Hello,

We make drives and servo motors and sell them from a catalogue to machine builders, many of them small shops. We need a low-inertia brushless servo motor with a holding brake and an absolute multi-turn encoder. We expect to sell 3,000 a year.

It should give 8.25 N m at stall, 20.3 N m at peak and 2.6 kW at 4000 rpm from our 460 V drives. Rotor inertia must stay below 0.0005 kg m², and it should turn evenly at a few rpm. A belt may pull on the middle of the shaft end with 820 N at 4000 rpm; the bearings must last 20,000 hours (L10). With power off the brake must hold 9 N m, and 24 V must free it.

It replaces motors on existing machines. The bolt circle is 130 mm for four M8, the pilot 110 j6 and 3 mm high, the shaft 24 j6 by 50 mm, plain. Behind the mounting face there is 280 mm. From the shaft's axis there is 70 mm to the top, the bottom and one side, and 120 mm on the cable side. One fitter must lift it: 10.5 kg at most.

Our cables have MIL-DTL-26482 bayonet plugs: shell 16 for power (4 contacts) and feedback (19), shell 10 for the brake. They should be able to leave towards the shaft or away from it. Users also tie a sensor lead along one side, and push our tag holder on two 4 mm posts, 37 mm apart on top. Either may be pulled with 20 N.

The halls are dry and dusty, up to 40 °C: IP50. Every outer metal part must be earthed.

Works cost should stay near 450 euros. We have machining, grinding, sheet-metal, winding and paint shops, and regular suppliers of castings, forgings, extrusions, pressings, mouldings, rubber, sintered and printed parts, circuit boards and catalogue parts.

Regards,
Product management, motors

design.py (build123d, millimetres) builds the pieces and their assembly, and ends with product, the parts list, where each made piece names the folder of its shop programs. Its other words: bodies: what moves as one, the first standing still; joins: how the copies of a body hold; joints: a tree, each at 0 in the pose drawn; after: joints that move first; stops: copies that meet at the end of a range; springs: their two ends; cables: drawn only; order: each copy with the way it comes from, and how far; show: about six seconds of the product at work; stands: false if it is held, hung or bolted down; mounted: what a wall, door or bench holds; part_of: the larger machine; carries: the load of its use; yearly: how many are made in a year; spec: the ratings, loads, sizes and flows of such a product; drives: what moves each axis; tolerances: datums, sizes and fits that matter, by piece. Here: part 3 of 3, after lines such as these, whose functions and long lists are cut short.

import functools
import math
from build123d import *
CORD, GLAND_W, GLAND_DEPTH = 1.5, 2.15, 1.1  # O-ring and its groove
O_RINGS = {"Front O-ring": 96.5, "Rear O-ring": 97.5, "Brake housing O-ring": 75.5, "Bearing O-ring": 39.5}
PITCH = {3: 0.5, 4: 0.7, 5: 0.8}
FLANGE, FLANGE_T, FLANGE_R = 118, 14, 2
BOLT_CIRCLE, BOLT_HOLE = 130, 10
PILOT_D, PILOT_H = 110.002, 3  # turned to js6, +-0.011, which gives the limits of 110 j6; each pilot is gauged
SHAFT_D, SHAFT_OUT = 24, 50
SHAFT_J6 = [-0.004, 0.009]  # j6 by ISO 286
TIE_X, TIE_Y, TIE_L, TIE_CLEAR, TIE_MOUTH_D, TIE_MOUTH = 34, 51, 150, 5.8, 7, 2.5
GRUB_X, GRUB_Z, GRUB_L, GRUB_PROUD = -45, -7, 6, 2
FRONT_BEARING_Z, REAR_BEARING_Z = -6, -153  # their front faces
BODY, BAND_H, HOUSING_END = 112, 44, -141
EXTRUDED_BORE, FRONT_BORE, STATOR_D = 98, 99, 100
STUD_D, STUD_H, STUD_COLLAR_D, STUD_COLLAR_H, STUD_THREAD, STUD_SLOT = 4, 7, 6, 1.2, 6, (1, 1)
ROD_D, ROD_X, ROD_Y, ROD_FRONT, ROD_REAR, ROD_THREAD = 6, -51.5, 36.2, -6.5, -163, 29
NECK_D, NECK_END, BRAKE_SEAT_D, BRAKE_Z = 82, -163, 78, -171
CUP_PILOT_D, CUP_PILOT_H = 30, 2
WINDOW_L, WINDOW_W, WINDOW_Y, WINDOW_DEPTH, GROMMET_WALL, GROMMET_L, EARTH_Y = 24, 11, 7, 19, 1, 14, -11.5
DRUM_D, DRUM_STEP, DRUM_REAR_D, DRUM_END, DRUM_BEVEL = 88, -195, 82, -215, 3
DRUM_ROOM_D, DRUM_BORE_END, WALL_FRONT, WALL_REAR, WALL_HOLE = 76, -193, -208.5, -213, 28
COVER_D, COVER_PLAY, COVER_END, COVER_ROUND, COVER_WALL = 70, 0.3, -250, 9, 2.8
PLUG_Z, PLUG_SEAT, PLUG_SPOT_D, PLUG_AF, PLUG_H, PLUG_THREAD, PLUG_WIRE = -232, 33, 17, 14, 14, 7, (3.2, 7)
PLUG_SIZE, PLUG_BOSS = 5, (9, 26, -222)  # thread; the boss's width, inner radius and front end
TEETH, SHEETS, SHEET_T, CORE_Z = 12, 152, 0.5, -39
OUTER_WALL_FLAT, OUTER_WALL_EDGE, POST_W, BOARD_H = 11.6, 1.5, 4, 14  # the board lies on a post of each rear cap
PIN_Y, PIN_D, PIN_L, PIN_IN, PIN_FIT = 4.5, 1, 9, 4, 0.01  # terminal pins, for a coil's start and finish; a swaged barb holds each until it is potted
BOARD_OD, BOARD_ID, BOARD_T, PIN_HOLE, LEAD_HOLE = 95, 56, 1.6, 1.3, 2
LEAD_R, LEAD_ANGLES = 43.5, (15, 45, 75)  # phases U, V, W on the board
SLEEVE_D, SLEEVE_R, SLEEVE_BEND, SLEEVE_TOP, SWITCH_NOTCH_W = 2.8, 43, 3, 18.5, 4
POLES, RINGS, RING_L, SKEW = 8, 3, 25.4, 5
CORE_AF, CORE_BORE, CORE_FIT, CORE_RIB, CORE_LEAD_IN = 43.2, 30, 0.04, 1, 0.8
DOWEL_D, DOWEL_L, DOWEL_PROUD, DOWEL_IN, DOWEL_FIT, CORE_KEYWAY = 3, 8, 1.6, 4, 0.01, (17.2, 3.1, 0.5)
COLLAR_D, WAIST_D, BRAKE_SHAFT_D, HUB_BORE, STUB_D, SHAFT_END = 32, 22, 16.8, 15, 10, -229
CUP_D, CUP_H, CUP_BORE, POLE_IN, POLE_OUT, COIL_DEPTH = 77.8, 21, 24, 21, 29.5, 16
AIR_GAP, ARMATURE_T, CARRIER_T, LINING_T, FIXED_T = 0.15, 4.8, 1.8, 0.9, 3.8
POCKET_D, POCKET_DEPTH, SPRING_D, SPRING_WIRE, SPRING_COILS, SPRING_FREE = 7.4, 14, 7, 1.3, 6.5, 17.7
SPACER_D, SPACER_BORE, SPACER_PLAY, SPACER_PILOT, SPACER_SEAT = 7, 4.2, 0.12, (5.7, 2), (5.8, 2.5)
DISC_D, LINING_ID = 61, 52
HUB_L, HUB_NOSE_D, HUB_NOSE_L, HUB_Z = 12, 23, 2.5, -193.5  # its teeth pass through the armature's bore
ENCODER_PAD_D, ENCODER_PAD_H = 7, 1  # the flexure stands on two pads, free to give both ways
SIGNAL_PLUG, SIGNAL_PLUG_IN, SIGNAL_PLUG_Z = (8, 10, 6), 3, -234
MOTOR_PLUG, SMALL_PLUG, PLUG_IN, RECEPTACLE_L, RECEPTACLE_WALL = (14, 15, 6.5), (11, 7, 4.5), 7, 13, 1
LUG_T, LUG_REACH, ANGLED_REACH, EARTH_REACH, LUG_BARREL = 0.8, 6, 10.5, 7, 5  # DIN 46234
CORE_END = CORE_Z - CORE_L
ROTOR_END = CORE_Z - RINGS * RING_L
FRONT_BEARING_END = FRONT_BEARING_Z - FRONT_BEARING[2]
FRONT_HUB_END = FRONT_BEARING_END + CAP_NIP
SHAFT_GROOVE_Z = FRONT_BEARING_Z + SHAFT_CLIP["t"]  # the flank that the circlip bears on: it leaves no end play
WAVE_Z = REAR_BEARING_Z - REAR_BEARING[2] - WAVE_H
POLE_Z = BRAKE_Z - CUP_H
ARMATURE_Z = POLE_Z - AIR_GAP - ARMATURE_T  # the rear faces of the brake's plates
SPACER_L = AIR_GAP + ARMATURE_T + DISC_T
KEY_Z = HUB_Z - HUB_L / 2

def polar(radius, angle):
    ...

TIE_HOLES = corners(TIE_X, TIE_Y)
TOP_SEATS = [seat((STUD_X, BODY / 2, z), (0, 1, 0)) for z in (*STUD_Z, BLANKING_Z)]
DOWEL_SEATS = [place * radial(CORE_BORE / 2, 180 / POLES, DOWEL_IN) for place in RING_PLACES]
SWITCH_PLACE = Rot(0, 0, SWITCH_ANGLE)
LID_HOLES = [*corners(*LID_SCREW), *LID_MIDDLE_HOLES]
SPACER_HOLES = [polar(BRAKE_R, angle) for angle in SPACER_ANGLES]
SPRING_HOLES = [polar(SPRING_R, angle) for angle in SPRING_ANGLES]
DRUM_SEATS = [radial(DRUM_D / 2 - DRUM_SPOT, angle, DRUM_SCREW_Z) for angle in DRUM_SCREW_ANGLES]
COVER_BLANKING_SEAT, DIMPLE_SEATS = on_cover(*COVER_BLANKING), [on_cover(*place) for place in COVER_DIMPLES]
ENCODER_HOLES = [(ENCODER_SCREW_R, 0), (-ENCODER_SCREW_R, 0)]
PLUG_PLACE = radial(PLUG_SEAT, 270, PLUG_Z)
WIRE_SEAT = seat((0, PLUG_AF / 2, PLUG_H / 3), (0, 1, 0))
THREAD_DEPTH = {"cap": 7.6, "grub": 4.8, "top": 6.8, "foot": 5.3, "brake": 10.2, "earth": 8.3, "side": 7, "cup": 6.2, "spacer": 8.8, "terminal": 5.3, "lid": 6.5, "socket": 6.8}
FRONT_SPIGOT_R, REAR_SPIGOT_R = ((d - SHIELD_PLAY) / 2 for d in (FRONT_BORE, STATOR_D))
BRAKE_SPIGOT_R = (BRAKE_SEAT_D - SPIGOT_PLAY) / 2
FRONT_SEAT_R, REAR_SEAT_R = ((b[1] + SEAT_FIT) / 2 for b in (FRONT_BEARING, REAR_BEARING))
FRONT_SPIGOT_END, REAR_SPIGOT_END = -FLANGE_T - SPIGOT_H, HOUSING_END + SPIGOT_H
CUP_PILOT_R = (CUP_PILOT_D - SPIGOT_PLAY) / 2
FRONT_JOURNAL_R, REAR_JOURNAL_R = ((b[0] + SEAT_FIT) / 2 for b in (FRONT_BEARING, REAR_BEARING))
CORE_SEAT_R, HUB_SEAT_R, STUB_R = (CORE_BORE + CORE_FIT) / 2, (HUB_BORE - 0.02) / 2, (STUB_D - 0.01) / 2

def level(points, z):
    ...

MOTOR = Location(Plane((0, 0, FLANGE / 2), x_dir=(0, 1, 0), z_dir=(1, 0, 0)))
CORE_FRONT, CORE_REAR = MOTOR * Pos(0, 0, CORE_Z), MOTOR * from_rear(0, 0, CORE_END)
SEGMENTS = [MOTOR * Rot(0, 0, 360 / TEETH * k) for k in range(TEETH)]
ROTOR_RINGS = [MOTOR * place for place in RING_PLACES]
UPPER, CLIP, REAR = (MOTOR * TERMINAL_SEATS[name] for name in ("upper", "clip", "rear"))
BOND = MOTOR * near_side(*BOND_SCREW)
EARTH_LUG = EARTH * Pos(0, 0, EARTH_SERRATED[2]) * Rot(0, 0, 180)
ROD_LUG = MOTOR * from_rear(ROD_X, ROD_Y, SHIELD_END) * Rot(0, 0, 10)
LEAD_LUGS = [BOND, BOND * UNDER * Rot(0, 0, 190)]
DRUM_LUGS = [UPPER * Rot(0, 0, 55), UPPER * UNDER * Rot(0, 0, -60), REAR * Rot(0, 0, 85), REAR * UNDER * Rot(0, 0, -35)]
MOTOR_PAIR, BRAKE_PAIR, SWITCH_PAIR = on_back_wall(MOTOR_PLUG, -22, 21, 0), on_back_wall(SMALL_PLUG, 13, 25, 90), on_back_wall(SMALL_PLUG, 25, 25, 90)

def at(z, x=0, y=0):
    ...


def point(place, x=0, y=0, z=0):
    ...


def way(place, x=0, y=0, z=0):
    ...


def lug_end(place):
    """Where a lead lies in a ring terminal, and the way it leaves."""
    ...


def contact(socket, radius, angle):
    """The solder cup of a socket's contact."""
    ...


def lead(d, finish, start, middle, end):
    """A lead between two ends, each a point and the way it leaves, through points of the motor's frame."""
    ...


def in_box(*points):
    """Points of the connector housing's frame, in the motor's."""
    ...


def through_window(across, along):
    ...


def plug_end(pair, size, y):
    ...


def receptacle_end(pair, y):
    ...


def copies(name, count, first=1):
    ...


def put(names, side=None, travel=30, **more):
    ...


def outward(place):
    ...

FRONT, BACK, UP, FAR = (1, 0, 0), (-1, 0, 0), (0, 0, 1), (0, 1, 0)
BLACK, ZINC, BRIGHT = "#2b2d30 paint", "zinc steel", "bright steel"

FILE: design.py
STACKS, MAGNET_COPIES = [copies("Stator lamination", SHEETS, k * SHEETS + 1) for k in range(TEETH)], copies("Rotor magnet", RINGS * POLES)
AXIS_POINT = list(MOTOR.position)
ENDS = {"red": lug_end(DRUM_LUGS[2]), "grey": lug_end(DRUM_LUGS[3]), "rod": (point(ROD_LUG, ANGLED_REACH, 0, 2.5), way(ROD_LUG, z=1))}
BOARD_BACK, SWITCH = CORE_REAR * Pos(0, 0, BOARD_H + BOARD_T), CORE_REAR * SWITCH_PLACE
PHASE_COLOURS = "#7a4a22 plastic", "black plastic", "#2a4fa8 plastic"


def made(folder, material, finish, **more):
    return {"folder": folder, "material": material, "finish": finish, **more}


def bought(name, material, finish, grams, **more):
    return {"bought": name, "material": material, "finish": finish, "grams": grams, **more}


def standard(name, finish="blackened steel"):
    return {"bought": name, "finish": finish}


def thread(size, start, end, male=True):
    return {"male": male, "d": size, "pitch": PITCH[size], "from": list(start), "to": list(end)}


def tapped(seats, size, depth):
    return [thread(size, place.position, point(place, z=-depth), male=False) for place in seats]


def fit(radius, z, size, position=0.05):
    return {"at": [0, radius, z], "size": size, "position": position, "ra": 1.6}


def face(radius, z, place):
    return {"at": [0, radius, z], "place": place}


def tolerance(datums, *features):
    return {"general": "ISO 2768-mK", "datums": [list(datum) for datum in datums], "features": list(features)}


def segment_steps(k):
    """A tooth is stacked, lined, capped and wound by itself; then the liners' flaps are folded over the coil."""
    across = way(SEGMENTS[k], y=1)
    return [put(STACKS[k][0]), *[put(sheet, BACK, 5) for sheet in STACKS[k][1:]], put(f"Slot liner-{2 * k + 1}", across), put(f"Slot liner-{2 * k + 2}", -across),
            put(f"End cap-{k + 1}", FRONT), put(f"End cap-{TEETH + k + 1}", BACK), put(copies("Terminal pin", 2, 2 * k + 1), BACK), put(f"Stator coil-{k + 1}", in_place="wound")]


FRONT_BALLS, REAR_BALLS = (f"ball bearing {size}-2RS C3, sealed with FKM, greased for life for 150 C" for size in (6305, 6203))
WINDING_PAIR = "keyed, latching wire-to-wire connector, 3 contacts, 600 V 23 A, 35 A peak, 125 C"
SMALL_PAIR = "keyed, latching wire-to-wire connector, 2 contacts, 250 V 3 A, 125 C"
ENCODER = "absolute multi-turn optical encoder 44 mm, 1024 sine/cosine periods, 4096 turns, 9 V, blind hollow shaft 10"
product = {
    "name": "Low-inertia rotary servo motor with holding brake",
    "yearly": 3000,
    "pieces": {
        "Front shield": made("front_shield", "aluminium A380", "aluminium", inside=BLACK),
        "Bearing cap": made("bearing_cap", "structural steel S355", ZINC),
        "Housing": made("housing", "aluminium 6063-T6", BLACK, threads=tapped(TOP_SEATS[:2], 3, THREAD_DEPTH["top"])),
        "Rear shield": made("rear_shield", "aluminium A380", BLACK),
        "Brake housing": made("brake_housing", "aluminium A380", "#3a3d40 paint"),
        "Encoder cover": made("encoder_cover", "aluminium A380", "#3a3d40 paint", threads=tapped([PLUG_PLACE], PLUG_SIZE, PLUG_SEAT - PLUG_BOSS[1])),
        "Connector housing": made("connector_housing", "aluminium A380", BLACK),
        "Connector lid": made("connector_lid", "aluminium 5052-H32", BLACK),
        "Stator lamination": made("stator_lamination", "electrical steel M400-50A", "steel"),
        "Slot liner": made("slot_liner", "PPSU", "#e8dfc0 plastic", flexible=True),
        "End cap": made("end_cap", "PPS-GF40", "#e6dcc3 plastic"),
        "Retaining ring": made("retaining_ring", "PPS-GF40", "black plastic"),
        "Winding board": made("winding_board", "FR4", "green"),
        "Shaft": made("shaft", "steel C45", BRIGHT),
        "Rotor core": made("rotor_core", "sintered steel", "steel"),
        # studs and plug go in with thread lock, which also seals the plug
        "Side rod": made("side_rod", "free-cutting steel 11SMnPb30", ZINC, threads=[thread(5, (0, 0, ROD_REAR), (0, 0, ROD_REAR + ROD_THREAD))]),
        "Top stud": made("top_stud", "free-cutting steel 11SMnPb30", ZINC, threads=[thread(3, (0, 0, 0), (0, 0, -STUD_THREAD))]),
        "Screen plug": made("screen_plug", "brass C360", "nickel", threads=[thread(PLUG_SIZE, (0, 0, 0), (0, 0, -PLUG_THREAD))]),
        "Brake cup": made("brake_cup", "mild steel S235", ZINC),
        "Brake armature": made("brake_armature", "mild steel S235", "blackened steel"),
        "Brake fixed plate": made("brake_fixed_plate", "steel C45", "blackened steel"),
        "Brake friction disc": made("brake_friction_disc", "steel C45", BRIGHT),
        "Brake hub": made("brake_hub", "steel C45", "blackened steel"),
        "Brake spacer": made("brake_spacer", "free-cutting steel 11SMnPb30", ZINC),
        "Brake spring": made("brake_spring", "spring steel", BRIGHT),
        "Encoder flexure": made("encoder_flexure", "stainless spring steel 301", "stainless steel", flexible=True),
        "Cover gasket": made("cover_gasket", "rubber FKM", "black rubber"),
        "Lid gasket": made("lid_gasket", "rubber FKM", "black rubber"),
        "Foot gasket": made("foot_gasket", "rubber FKM", "black rubber"),
        "Stator coil": bought("enamelled copper winding wire 0.56 mm, class H, coil of 158 turns", "copper", "copper", 69),  # 0.76 N m an ampere crest, with the magnets at 110 C
        "Brake coil": bought("enamelled copper winding wire 0.31 mm, class H, brake coil of 1030 turns, 24 V 0.64 A", "copper", "copper", 110),
        "Brake lining": bought(f"friction lining ring {DISC_D} x {LINING_ID} x {LINING_T} +-0.01, aramid-phenolic, static friction on steel 0.42 at least, 200 C", "friction composite", "#6b5a45 plastic", 1.4),
        "Terminal pin": bought(f"tinned bronze terminal pin {PIN_D} x {PIN_L}", "phosphor bronze", "tin", 0.06),
        "Skew dowel": standard(f"ISO2338 {DOWEL_D}x{DOWEL_L}", BRIGHT),
        "Potting": bought("heat-conducting epoxy potting resin, class H", "epoxy", "clear", 140),
        "Rotor band": bought("aramid roving in epoxy, wound", "aramid", "#c9b25a plastic", 7, flexible=True),
        "Rotor magnet": bought("NdFeB N38UH bread-loaf magnet 16 x 4 x 25.2", "neodymium", "nickel", 10.8),
        "Thermal switch": bought("bimetal winding thermal switch, 150 C, normally closed, 2.5 A, with reinforced insulation for 4 kV in sleeve and leads", "aramid paper", "white plastic", 1),
        "Front bearing inner ring": bought(FRONT_BALLS, "bearing steel 100Cr6", BRIGHT, 70),
        "Front bearing outer ring": bought(FRONT_BALLS, "bearing steel 100Cr6", "blackened steel", 160),
        "Rear bearing inner ring": bought(REAR_BALLS, "bearing steel 100Cr6", BRIGHT, 20),
        "Rear bearing outer ring": bought(REAR_BALLS, "bearing steel 100Cr6", BRIGHT, 45),
        "Shaft circlip": bought("shaft circlip DIN 471 25 x 1.2, groove 23.9 x 1.3", "spring steel", "blackened spring steel", 1.8, flexible=True),
        "Hub circlip": bought("shaft circlip DIN 471 15 x 1, groove 14.3 x 1.1", "spring steel", "blackened spring steel", 0.7, flexible=True),
        "Wave spring washer": bought("wave spring washer for bearing 6203, 39.6 x 33.2 x 0.5, free height 3.3, 70 N at 1.9", "spring steel", BRIGHT, 1.4, flexible=True),
        "Parallel key": bought("parallel key DIN6885 A 5 x 5 x 10, steel C45", "steel C45", BRIGHT, 1.7),
        **{name: {**standard(f"ORING {bore}x{CORD}", "black rubber"), "material": "rubber FKM"} for name, bore in O_RINGS.items()},
        "Encoder body": bought(ENCODER, "aluminium", "aluminium", 85, threads=tapped(level(ENCODER_HOLES, ENCODER_PAD_H), 3, 7)),
        "Encoder rotor": bought(ENCODER, "stainless steel", "stainless steel", 22),
        "Encoder plug": bought("keyed wire plug, 8 contacts, 1 A", "PBT", "#2f6fd0 plastic", 1),
        "Winding plug": bought(WINDING_PAIR, "PA6-GF30 V0", "white plastic", 3),
        "Winding receptacle": bought(WINDING_PAIR, "PA6-GF30 V0", "white plastic", 3),
        "Two-pole plug": bought(SMALL_PAIR, "PA6-GF30 V0", "white plastic", 0.5),
        "Two-pole receptacle": bought(SMALL_PAIR, "PA6-GF30 V0", "white plastic", 0.6),
        "Power socket": bought("bayonet panel socket, shell 16, 4 contacts, 600 V 23 A, 35 A peak", "aluminium", "nickel", 28),
        "Feedback socket": bought("bayonet panel socket, shell 16, 19 contacts, 7.5 A", "aluminium", "nickel", 27),
        "Brake socket": bought("bayonet panel socket, shell 10, 4 contacts, 7.5 A", "aluminium", "nickel", 11),
        "Large socket gasket": bought("flange gasket for a panel socket, shell 16", "rubber FKM", "black rubber", 0.5),
        "Small socket gasket": bought("flange gasket for a panel socket, shell 10", "rubber FKM", "black rubber", 0.4),
        "Lid washer": bought("serrated lock washer DIN 6798 A 3.2", "spring steel", ZINC, 0.06),  # its teeth bite through the paint and earth the lid; drawn flat
        "Sealing ring": bought("flat sealing ring DIN 7603 A 4 x 8 x 1, aluminium", "aluminium", "aluminium", 0.1),
        "Grommet": bought("oval push-in cable grommet for a 24 x 11 hole", "rubber FKM", "black rubber", 1.7),

        "Ring terminal M3": bought("crimp ring lug DIN 46234, 2.5 mm2, for M3", "copper, tinned", "tin", 0.7),
        "Ring terminal M4": bought("crimp ring lug DIN 46234, 2.5 mm2, for M4", "copper, tinned", "tin", 0.7),
        "Rod terminal": bought("angled crimp ring lug, 6 mm2, for M5", "copper, tinned", "tin", 1.4),
        "Earth terminal": bought("angled crimp ring lug, 1.5 mm2, for M4", "copper, tinned", "tin", 0.7),
        "Earth serrated washer": bought("serrated lock washer DIN 6798 A 4.3", "spring steel", ZINC, 0.14),
        "Earth spring washer": bought("spring lock washer M4, DIN 127 B, 4.1 x 7.6 x 0.9", "spring steel", ZINC, 0.2),
        "Cable clip": bought("steel P-clip 3 mm, M3", "steel", ZINC, 1),
        "Tie bolt": bought(f"socket-head motor tie bolt M5 x {TIE_L}, class 8.8", "steel", "blackened steel", 25, threads=[thread(5, (0, 0, 22 - TIE_L), (0, 0, -TIE_L))]),
        "Rod nut": standard("ISO4032 M5", ZINC),
        "Blanking screw, thread lock": standard("ISO7380 M3x6"),
        "Cover blanking screw, thread lock": standard("ISO7380 M3x6", ZINC),
        "Bearing cap screw, thread lock": standard("ISO10642 M3x10"),
        "Flange set screw, thread lock": standard(f"ISO4026 M3x{GRUB_L}", ZINC),
        "Brake screw, thread lock": standard("ISO4762 M4x30"),
        "Brake plate screw, thread lock": standard("ISO7380 M4x20"),
        "Housing screw, thread lock": standard("ISO4017 M4x10", ZINC),
        "Encoder screw, thread lock": standard("ISO4762 M4x20"),
        "Flexure screw, thread lock": standard("ISO4762 M3x6"),
        "Flexure washer": standard("ISO7089 M3", ZINC),
        "Cover screw, thread lock": standard("ISO4762 M3x20", ZINC),
        "Foot screw, thread lock": standard("ISO4762 M3x8"),
        "Lid screw": standard("ISO4762 M3x10", ZINC),
        "Socket screw, thread lock": standard("ISO7380 M3x8", ZINC),
        "Earth screw": standard("ISO4762 M4x10", ZINC),
        "Earth washer": standard("ISO7089 M4", ZINC),
        "Terminal screw, thread lock": standard("ISO4762 M3x6", ZINC),
        "Bonding screw, thread lock": standard("ISO4017 M4x8", ZINC),
        "Bonding washer": standard("ISO7089 M4", ZINC),
    },
    "bodies": {
        "stator": ["Front shield-1"],
        "rotor": ["Shaft-1", *copies("Skew dowel", RINGS), *copies("Rotor core", RINGS), *MAGNET_COPIES, "Rotor band-1", "Front bearing inner ring-1", "Rear bearing inner ring-1", "Shaft circlip-1",
                  "Brake hub-1", "Parallel key-1", "Hub circlip-1", "Brake friction disc-1", *copies("Brake lining", 2), "Encoder rotor-1", "Encoder screw, thread lock-1"],
        "armature": ["Brake armature-1"],
    },
    "joins": [
        *[[a, b, "glue"] for stack in STACKS for a, b in zip(stack, stack[1:])],  # the sheets carry a bonding varnish
        *[[stack[0], "Housing-1", "glue"] for stack in STACKS],
        *[[f"Retaining ring-{k + 1}", f"End cap-{k * TEETH + n + 1}", "glue"] for k in range(2) for n in range(TEETH)],  # pegged loosely and bonded
        *[[f"Stator coil-{k + 1}", f"End cap-{TEETH + k + 1}", "tie"] for k in range(TEETH)],
        *[[pin, other, how] for k, pin in enumerate(copies("Terminal pin", 2 * TEETH))
          for other, how in ((f"End cap-{TEETH + k // 2 + 1}", "press"), (f"Stator coil-{k // 2 + 1}", "solder"), ("Winding board-1", "solder"))],
        *[[name, "Potting-1", "glue"] for name in (*copies("Stator coil", TEETH), "Thermal switch-1", "Winding board-1", "Housing-1")],
        *[[name, "Shaft-1", "press"] for name in (*copies("Skew dowel", RINGS), *copies("Rotor core", RINGS))],
        *[[magnet, f"Rotor core-{k // POLES + 1}", "glue"] for k, magnet in enumerate(MAGNET_COPIES)],
        *[["Rotor band-1", magnet, "glue"] for magnet in MAGNET_COPIES],
        ["Front bearing inner ring-1", "Shaft-1", "press"],
        ["Rear bearing inner ring-1", "Shaft-1", "press"],
        ["Brake coil-1", "Brake cup-1", "glue"],
        ["Encoder plug-1", "Encoder body-1", "press"],  # its contacts and a friction lock hold it
        *[[lining, "Brake friction disc-1", "glue"] for lining in copies("Brake lining", 2)],
        *[[name, "Connector housing-1", "glue"] for name in ("Winding receptacle-1", *copies("Two-pole receptacle", 2))],
        ["Grommet-1", "Rear shield-1", "press"],
    ],
    "joints": [
        {"name": "shaft", "type": "hinge", "on": "stator", "moves": "rotor", "at": AXIS_POINT, "axis": FRONT, "after": {"brake": AIR_GAP}},
        {"name": "brake", "type": "slide", "on": "stator", "moves": "armature", "at": list(point(MOTOR, z=ARMATURE_Z)), "axis": FRONT, "range": [0, AIR_GAP]},
    ],
    "stops": [{"joint": "brake", "at": AIR_GAP, "between": ["Brake armature-1", "Brake cup-1"]}, {"joint": "brake", "at": 0, "between": ["Brake armature-1", "Brake lining-1"]}],
    "springs": [{"copy": f"Brake spring-{k + 1}", "from": ["stator", list(point(MOTOR, *hole, POLE_Z + POCKET_DEPTH))],
                 "to": ["armature", list(point(MOTOR, *hole, ARMATURE_Z + ARMATURE_T))]} for k, hole in enumerate(SPRING_HOLES)],
    # Brake: six springs of 86 N on two linings at 28.3 mm hold 12.2 N m, and still 10.2 if the friction falls to 0.35. The ground stack gives a gap of
    # 0.10 to 0.20, gauged on each unit. At 21.6 V and 130 C the coil has 418 ampere-turns, and opens it up to 0.28.
    "drives": [{"joint": "shaft", "by": ["Stator coil-1", "Rotor magnet-1"], "rated": 8.25, "peak": 20.3, "speed": 24000, "brake": True}],
    # Supply: all from the drive in the machine's cabinet, which also holds the fuses, the stop circuit, the brake's relay and its varistor.
    #   460 V three-phase (650 V bus), 11 A crest lasting and 31 A peak: power socket A, B, C > winding plug > 1.5 mm2 leads > winding board > four coils a phase > star point
    #   earth: power socket D > earth screw on the rear shield's bare, milled pad, under the lid > bare faces and screws > connector housing, housing and flange
    #   bonding: the sleeved outer leads (red 2.5 mm2, grey 0.5 mm2) join side rod, shield, brake housing and cover
    #   24 V 0.64 A: brake socket A, C > two-pole plug > brake coil
    #   9 V 0.1 A, sine, cosine and data: feedback socket A to F, N, P > screened cable > encoder plug
    #   thermal switch: feedback socket R, S > two-pole plug > two sleeved leads
    # The sockets come with their leads and plugs on. These are laid through window and way while the rear shield lies open on the bench; nothing is soldered in the motor.
    "cables": [
        lead(5, "#c0281e plastic", ENDS["rod"], [(-44, 35, -171.5), (-50, 29.5, -185.5), (-51, 20, -200)], ENDS["red"]),
        lead(4, "#c0281e plastic", ENDS["rod"], [(-36.5, 34, -166.5)], lug_end(DRUM_LUGS[0])),
        lead(3, "#c4c4c4 plastic", lug_end(LEAD_LUGS[0]), [(-59.5, 34.5, -150.5), (-57.5, 39, -163), (-44, 39.5, -175), (-35, 34, -183.5), (-38.3, 26.1, -184.5), (-41.8, 20.1, -184.5),
                                                           (-49.5, 7, -186), (-49, -13, -190.5)], ENDS["grey"]),
        lead(3, "#c4c4c4 plastic", lug_end(LEAD_LUGS[1]), [(-59, 0, -149), (-58, 0, -165), (-53.5, 0.5, -175.5), (-48.5, -8, -184.5)], ENDS["grey"]),
        lead(3, "#c4c4c4 plastic", lug_end(DRUM_LUGS[1]), [(-50, 3, -170.5), (-48.5, -8.5, -179.5)], ENDS["grey"]),
        lead(3, "#c4c4c4 plastic", ENDS["grey"], [(-40, -20, -198.5), (-36, -28.5, -202), (-27, -34, -218), (-15, -38, -230)], (point(MOTOR * PLUG_PLACE * WIRE_SEAT, z=-2), way(MOTOR * PLUG_PLACE * WIRE_SEAT, z=1))),
        *[lead(2.4, colour, (point(BOARD_BACK, *polar(LEAD_R, angle)), way(BOARD_BACK, z=1)), [*run, *through_window(*slot), *in_box(*rise)], plug_end(MOTOR_PAIR, MOTOR_PLUG, y))
          for colour, angle, run, slot, rise, y in zip(PHASE_COLOURS, LEAD_ANGLES,
              ([(37.5, -4.5, -141.5), (38.5, -2.5, -145.5)], [(31.5, -26, -138.5), (30.5, -9.5, -139), (32.5, 0.5, -145.5)], [(14.5, -37, -139), (25.5, -18, -135.5), (28, -2, -140), (32, 4, -147)]),
              ((-1.2, 1.2), (1.6, 0), (4.4, -1.2)), ([(-0.5, -8.5, 13)], [(2.5, -6.5, 13)], [(5, -3.5, 15)]), (5, 0, -5))],
        *[lead(2.4, colour, receptacle_end(MOTOR_PAIR, y), in_box(bend), contact(0, 5.5, angle))
          for colour, y, bend, angle in zip(PHASE_COLOURS, (5, 0, -5), ((-37.5, -6, 16), (-37, -6, 22), (-35, -7, 25.5)), (315, 45, 135))],
        lead(2.4, "#7fb52a plastic", (point(EARTH_LUG, EARTH_REACH, 0, 2.5), way(EARTH_LUG, z=1)), in_box((-21.5, -2, 11.5), (-28, 0, 15.5)), contact(0, 5.5, 225)),
        lead(3.6, "#55585c plastic", (point(at(SIGNAL_PLUG_Z + SIGNAL_PLUG[2] / 2, 24.7)), Vector(FRONT)),
             [(25, 0, -220), (27.2, 0, -214.8), (35.7, 0, -202.8), (36.5, 0.5, -194.5), (31.5, 1, -173), (31.5, 7, -158), (40.5, 10, -150.5),
              *in_box((10.5, -1, GROMMET_WALL), (15, -4, 8.5), (29.5, -4, 17.5))], contact(1, 0, 0)),
        *[lead(1.3, colour, (point(at(BRAKE_Z - 6, POLE_OUT - 0.4, side)), Vector(FRONT)), [(29, side - 1, -169), (28.5, side - 1, -159), (34, 5 + side, -153), *through_window(7.3, side - 1), *in_box((10 + side, -7, 7))],
               plug_end(BRAKE_PAIR, SMALL_PLUG, -2 * side)) for colour, side in (("white plastic", 0.8), ("black plastic", -0.8))],
        *[lead(1.3, colour, receptacle_end(BRAKE_PAIR, -2 * side), in_box((10 + 2 * side, -8, 36), (3 + 2 * side, -2, 28)), contact(2, 3, angle))
          for colour, side, angle in (("white plastic", 0.8, 135), ("black plastic", -0.8, 315))],
        *[lead(1, "white plastic", (point(SWITCH, SLEEVE_R + side, 0, SLEEVE_TOP), way(SWITCH, z=1)),
               [(31 + side, 26, -138), (33 + side, 18, -139.5), (36 + side, 14.5, -146), *through_window(14.5 + side, 1.2), *in_box((20 + side, -6, 7))],
               plug_end(SWITCH_PAIR, SMALL_PLUG, -2 * side)) for side in (0.7, -0.7)],
        *[lead(1, "white plastic", receptacle_end(SWITCH_PAIR, -2 * side), in_box((27 + 2 * side, -8, 35.5), (31 + 2 * side, -1, 29)), contact(1, 8, angle)) for side, angle in ((0.7, 105), (-0.7, 135))],
    ],
    "order": [
        *[{"group": f"tooth {k + 1}", "steps": segment_steps(k)} for k in range(TEETH)],
        {"group": "stator core", "steps": [
            put("@tooth 1"), *[put(f"@tooth {k + 1}", BACK, 110) for k in range(1, TEETH)],
            put("Retaining ring-1", FRONT), put("Retaining ring-2", BACK), put("Thermal switch-1", BACK), put("Winding board-1", BACK)]},
        {"group": "wound housing", "steps": [put("Housing-1"), put("@stator core", BACK, 120), put("Potting-1", in_place="poured")]},
        {"group": "rotor", "steps": [
            put("Shaft-1"), *[step for k, place in enumerate(DOWEL_SEATS) for step in (put(f"Skew dowel-{k + 1}", outward(MOTOR * place), 10), put(f"Rotor core-{k + 1}", BACK, 200))],
            *[put(name, tuple(way(ROTOR_RINGS[k // POLES] * Rot(0, 0, 360 / POLES * k), x=1)), 10) for k, name in enumerate(MAGNET_COPIES)],
            put("Rotor band-1", in_place="wound"), put(["Rear bearing inner ring-1", "Rear bearing outer ring-1"], BACK, 90), put("Parallel key-1", FAR, 10)]},
        {"group": "lined disc", "steps": [put("Brake friction disc-1"), put("Brake lining-1", FRONT), put("Brake lining-2", BACK)]},
        {"group": "brake", "steps": [
            put("Brake cup-1"), put("Brake coil-1", BACK), put(copies("Brake spacer", 3), BACK), put(copies("Brake spring", len(SPRING_HOLES)), BACK), put("Brake armature-1", BACK),
            put("@lined disc", BACK), put("Brake fixed plate-1", BACK), put(copies("Brake plate screw, thread lock", 3), BACK)]},
        {"group": "rear end", "steps": [
            put("Rear shield-1"), put("Wave spring washer-1", FRONT, 40), put("Bearing O-ring-1", FRONT, 40), put("Rear O-ring-1", FRONT), put("Brake housing O-ring-1", BACK),
            put("Grommet-1", FAR), put("Foot gasket-1", FAR), put("Connector housing-1", FAR), put(copies("Foot screw, thread lock", 4), FAR, 50),
            put([*copies("Large socket gasket", 2), "Small socket gasket-1"], FRONT), put(["Power socket-1", "Feedback socket-1", "Brake socket-1"], FRONT), put(copies("Socket screw, thread lock", 12), FRONT),
            *[put(f"Earth {name}-1", FAR, 50) for name in ("serrated washer", "terminal", "washer", "spring washer", "screw")],
            put("@brake", BACK, 40), put(copies("Brake screw, thread lock", 3), BACK, 50)]},
        *[{"group": f"{name} plug", "steps": [put(receptacle), put(plug, tuple(way(pair, x=1)), 10)]} for name, receptacle, plug, pair in (
            ("winding", "Winding receptacle-1", "Winding plug-1", MOTOR_PAIR), ("brake", "Two-pole receptacle-1", "Two-pole plug-1", BRAKE_PAIR),
            ("switch", "Two-pole receptacle-2", "Two-pole plug-2", SWITCH_PAIR))],
        {"group": "encoder", "steps": [put(["Encoder body-1", "Encoder rotor-1"]), put("Encoder flexure-1", FRONT), put(copies("Flexure screw, thread lock", 2), FRONT)]},
        put("Front shield-1"), put(["Front bearing inner ring-1", "Front bearing outer ring-1"], BACK), put("Bearing cap-1", BACK), put(copies("Bearing cap screw, thread lock", 3), BACK),
        put("Front O-ring-1", BACK), put("@rotor", BACK, 90), put("Shaft circlip-1", FRONT, 60),
        put("@wound housing", BACK, 230),
        {"group": "side rod", "steps": [put("Side rod-1"), put("Rod nut-1", BACK)]}, put("@side rod", BACK, 160),
        put("@rear end", BACK, 100), put(copies("Tie bolt", 4), BACK, 160), put("Rod terminal-1", BACK), put("Rod nut-2", BACK),
        *[put(f"@{name} plug", FAR, 40) for name in ("winding", "brake", "switch")],
        put("Brake hub-1", BACK, 50), put("Hub circlip-1", BACK),  # 24 V frees the disc to find the hub's teeth
        put("Brake housing-1", BACK, 70), *[put(f"{name}-{k + 1}", outward(MOTOR * place)) for k, place in enumerate(DRUM_SEATS) for name in ("Sealing ring", "Housing screw, thread lock")],
        put("@encoder", BACK), put("Encoder screw, thread lock-1", BACK), put(copies("Flexure washer", 2), BACK, 35), put(copies("Flexure screw, thread lock", 2, 3), BACK, 40),
        put("Encoder plug-1", FAR), put("Cover gasket-1", BACK, 40), put("Encoder cover-1", BACK, 40), put(copies("Cover screw, thread lock", 4), BACK, 45), put("Screen plug-1", outward(MOTOR * PLUG_PLACE)),
        put("Cover blanking screw, thread lock-1", outward(MOTOR * COVER_BLANKING_SEAT)),
        put("Lid gasket-1", FAR), put("Connector lid-1", FAR), put(copies("Lid washer", len(LID_HOLES)), FAR), put(copies("Lid screw", len(LID_HOLES)), FAR),
        put([*copies("Top stud", 2), "Blanking screw, thread lock-1", "Flange set screw, thread lock-1"], UP),
        *[put(name, outward(place)) for place, names in (
            (UPPER, ("Ring terminal M3-1", "Ring terminal M3-2", "Terminal screw, thread lock-1")), (CLIP, ("Cable clip-1", "Terminal screw, thread lock-2")),
            (REAR, ("Ring terminal M3-3", "Ring terminal M3-4", "Terminal screw, thread lock-3")), (BOND, ("Ring terminal M4-1", "Ring terminal M4-2", "Bonding washer-1", "Bonding screw, thread lock-1")),
            (BOND, ("Bonding washer-2", "Bonding screw, thread lock-2"))) for name in names],
    ],
    "show": [{"move": {"brake": AIR_GAP}, "seconds": 0.4}, {"move": {"shaft": 1080}, "seconds": 2.4, "steady": True}, {"move": {"shaft": 990}, "seconds": 0.7},
             {"move": {"shaft": 810}, "seconds": 0.8}, {"move": {"shaft": 0}, "seconds": 1.4}, {"move": {"brake": 0}, "seconds": 0.4}],
    # From the front bearing, the lengths add up to +-0.25 at the wave washer (of 1.4), the brake hub (of 1.5) and the encoder's flexure (of 1).
    "tolerances": {
        "Front shield": tolerance([(0, FLANGE / 2 - 2, 0), (0, FRONT_SPIGOT_R, -FLANGE_T - 0.7)], fit(PILOT_D / 2, 1, "js6"), fit(FRONT_SEAT_R, FRONT_BEARING_END + 5, "JS7", 0.03), fit(FRONT_SPIGOT_R, -FLANGE_T - 0.7, "js6"),
                                  face(FRONT_SEAT_R - 2, FRONT_BEARING_Z, 0.03), face(FRONT_SEAT_R + 2, FRONT_HUB_END, 0.05), face(FLANGE / 2 - 1, -FLANGE_T, 0.03),
                                  *({"at": [*hole, -FLANGE_T / 2], "d": 5, "position": 0.15} for hole in TIE_HOLES)),
        "Housing": tolerance([(0, BODY / 2 - 2, HOUSING_END), (0, STATOR_D / 2, CORE_END)], fit(STATOR_D / 2, CORE_END, "JS7"), fit(FRONT_BORE / 2, FRONT_SPIGOT_END, "JS7", 0.02), face(BODY / 2 - 2, -FLANGE_T, 0.05)),
        "Rear shield": tolerance([(0, BODY / 2 - 2, HOUSING_END), (0, REAR_SPIGOT_R, HOUSING_END + 0.7)], fit(REAR_SPIGOT_R, HOUSING_END + 0.7, "js6"), fit(REAR_SEAT_R, REAR_BEARING_Z - 2, "H7", 0.02),
                                 fit(BRAKE_SPIGOT_R, NECK_END - 1.5, "js7"), fit(CUP_PILOT_R, BRAKE_Z - 0.7, "js7"),
                                 face(REAR_SEAT_R - 2, WAVE_Z, 0.05), face(NECK_D / 2 - 1, NECK_END, 0.05), face(POLE_IN, BRAKE_Z, 0.05)),
        "Brake housing": tolerance([(0, DRUM_D / 2 - 2, NECK_END), (0, BRAKE_SEAT_D / 2, NECK_END - 5)], fit(BRAKE_SEAT_D / 2, NECK_END - 5, "H7"), face(WALL_HOLE / 2 + 3, WALL_REAR, 0.05)),
        "Shaft": tolerance([(0, COLLAR_D / 2 - 2, FRONT_BEARING_END), (0, FRONT_JOURNAL_R, FRONT_BEARING_END + 5)], fit(SHAFT_D / 2, SHAFT_OUT / 2, SHAFT_J6, 0.02), fit(FRONT_JOURNAL_R, FRONT_BEARING_END + 5, "js5"),
                           fit(REAR_JOURNAL_R, REAR_BEARING_Z - 5, "js5", 0.02), fit(CORE_SEAT_R, ROTOR_END + RING_L, "js6", 0.02), fit(HUB_SEAT_R, KEY_Z, "js6", 0.02), fit(STUB_R, SHAFT_END + 5, "js6", 0.02),
                           face(FRONT_JOURNAL_R - 0.3, SHAFT_GROOVE_Z, 0.03), face(WAIST_D / 2 - 1.5, REAR_BEARING_Z, 0.05), face(HUB_SEAT_R + 0.5, HUB_Z, 0.05), face(STUB_R - 1.5, SHAFT_END, 0.05)),
        "Rotor core": tolerance([(0, CORE_BORE / 2 + 3, 0)], fit(CORE_BORE / 2, RING_L / 2, "H6")),
        "Brake cup": tolerance([(0, POLE_IN, BRAKE_Z), (0, CUP_PILOT_D / 2, BRAKE_Z - 1.5)], fit(CUP_PILOT_D / 2, BRAKE_Z - 1.5, "H7"), fit(CUP_D / 2, POLE_Z + 3, "js8"), face(POLE_IN - 3, POLE_Z, 0.05)),
        "Brake hub": tolerance([(0, HUB_NOSE_D / 2 - 1, HUB_L)], fit(HUB_BORE / 2, HUB_L / 2, "H7")),
        "Brake spacer": tolerance([(0, SPACER_D / 2 - 0.3, SPACER_L)], face(SPACER_D / 2 - 0.7, 0, 0.01), fit(SPACER_D / 2, SPACER_L / 2, "h8")),
        "Brake armature": tolerance([(0, POLE_IN, 0)], face(POLE_IN, ARMATURE_T, 0.01),
                                    *({"at": [*hole, ARMATURE_T / 2], "d": SPACER_D + SPACER_PLAY, "size": "JS9"} for hole in SPACER_HOLES)),
        "Brake friction disc": tolerance([(0, POLE_IN, 0)], face(POLE_IN, CARRIER_T, 0.01)),
    },
    "carries": [{"on": ["Shaft-1"], "newtons": 820}],
    "stands": False,
    "mounted": ["Front shield-1"],
    "part_of": "machine axis",
    "spec": {"size": [SHAFT_OUT - COVER_END, None, None], "grams": 9100, "volts": 460, "watts": 2600, "rpm": 4000, "ip": 50,
             "mates": [["Front shield-1", f"PCD {BOLT_CIRCLE}"]],
             "loads": [{"joint": "shaft", "newton_metres": 20.3}, {"on": "Shaft-1", "newtons": 820, "way": [0, 0, -1], "at": list(point(MOTOR, z=SHAFT_OUT / 2))}]},
}
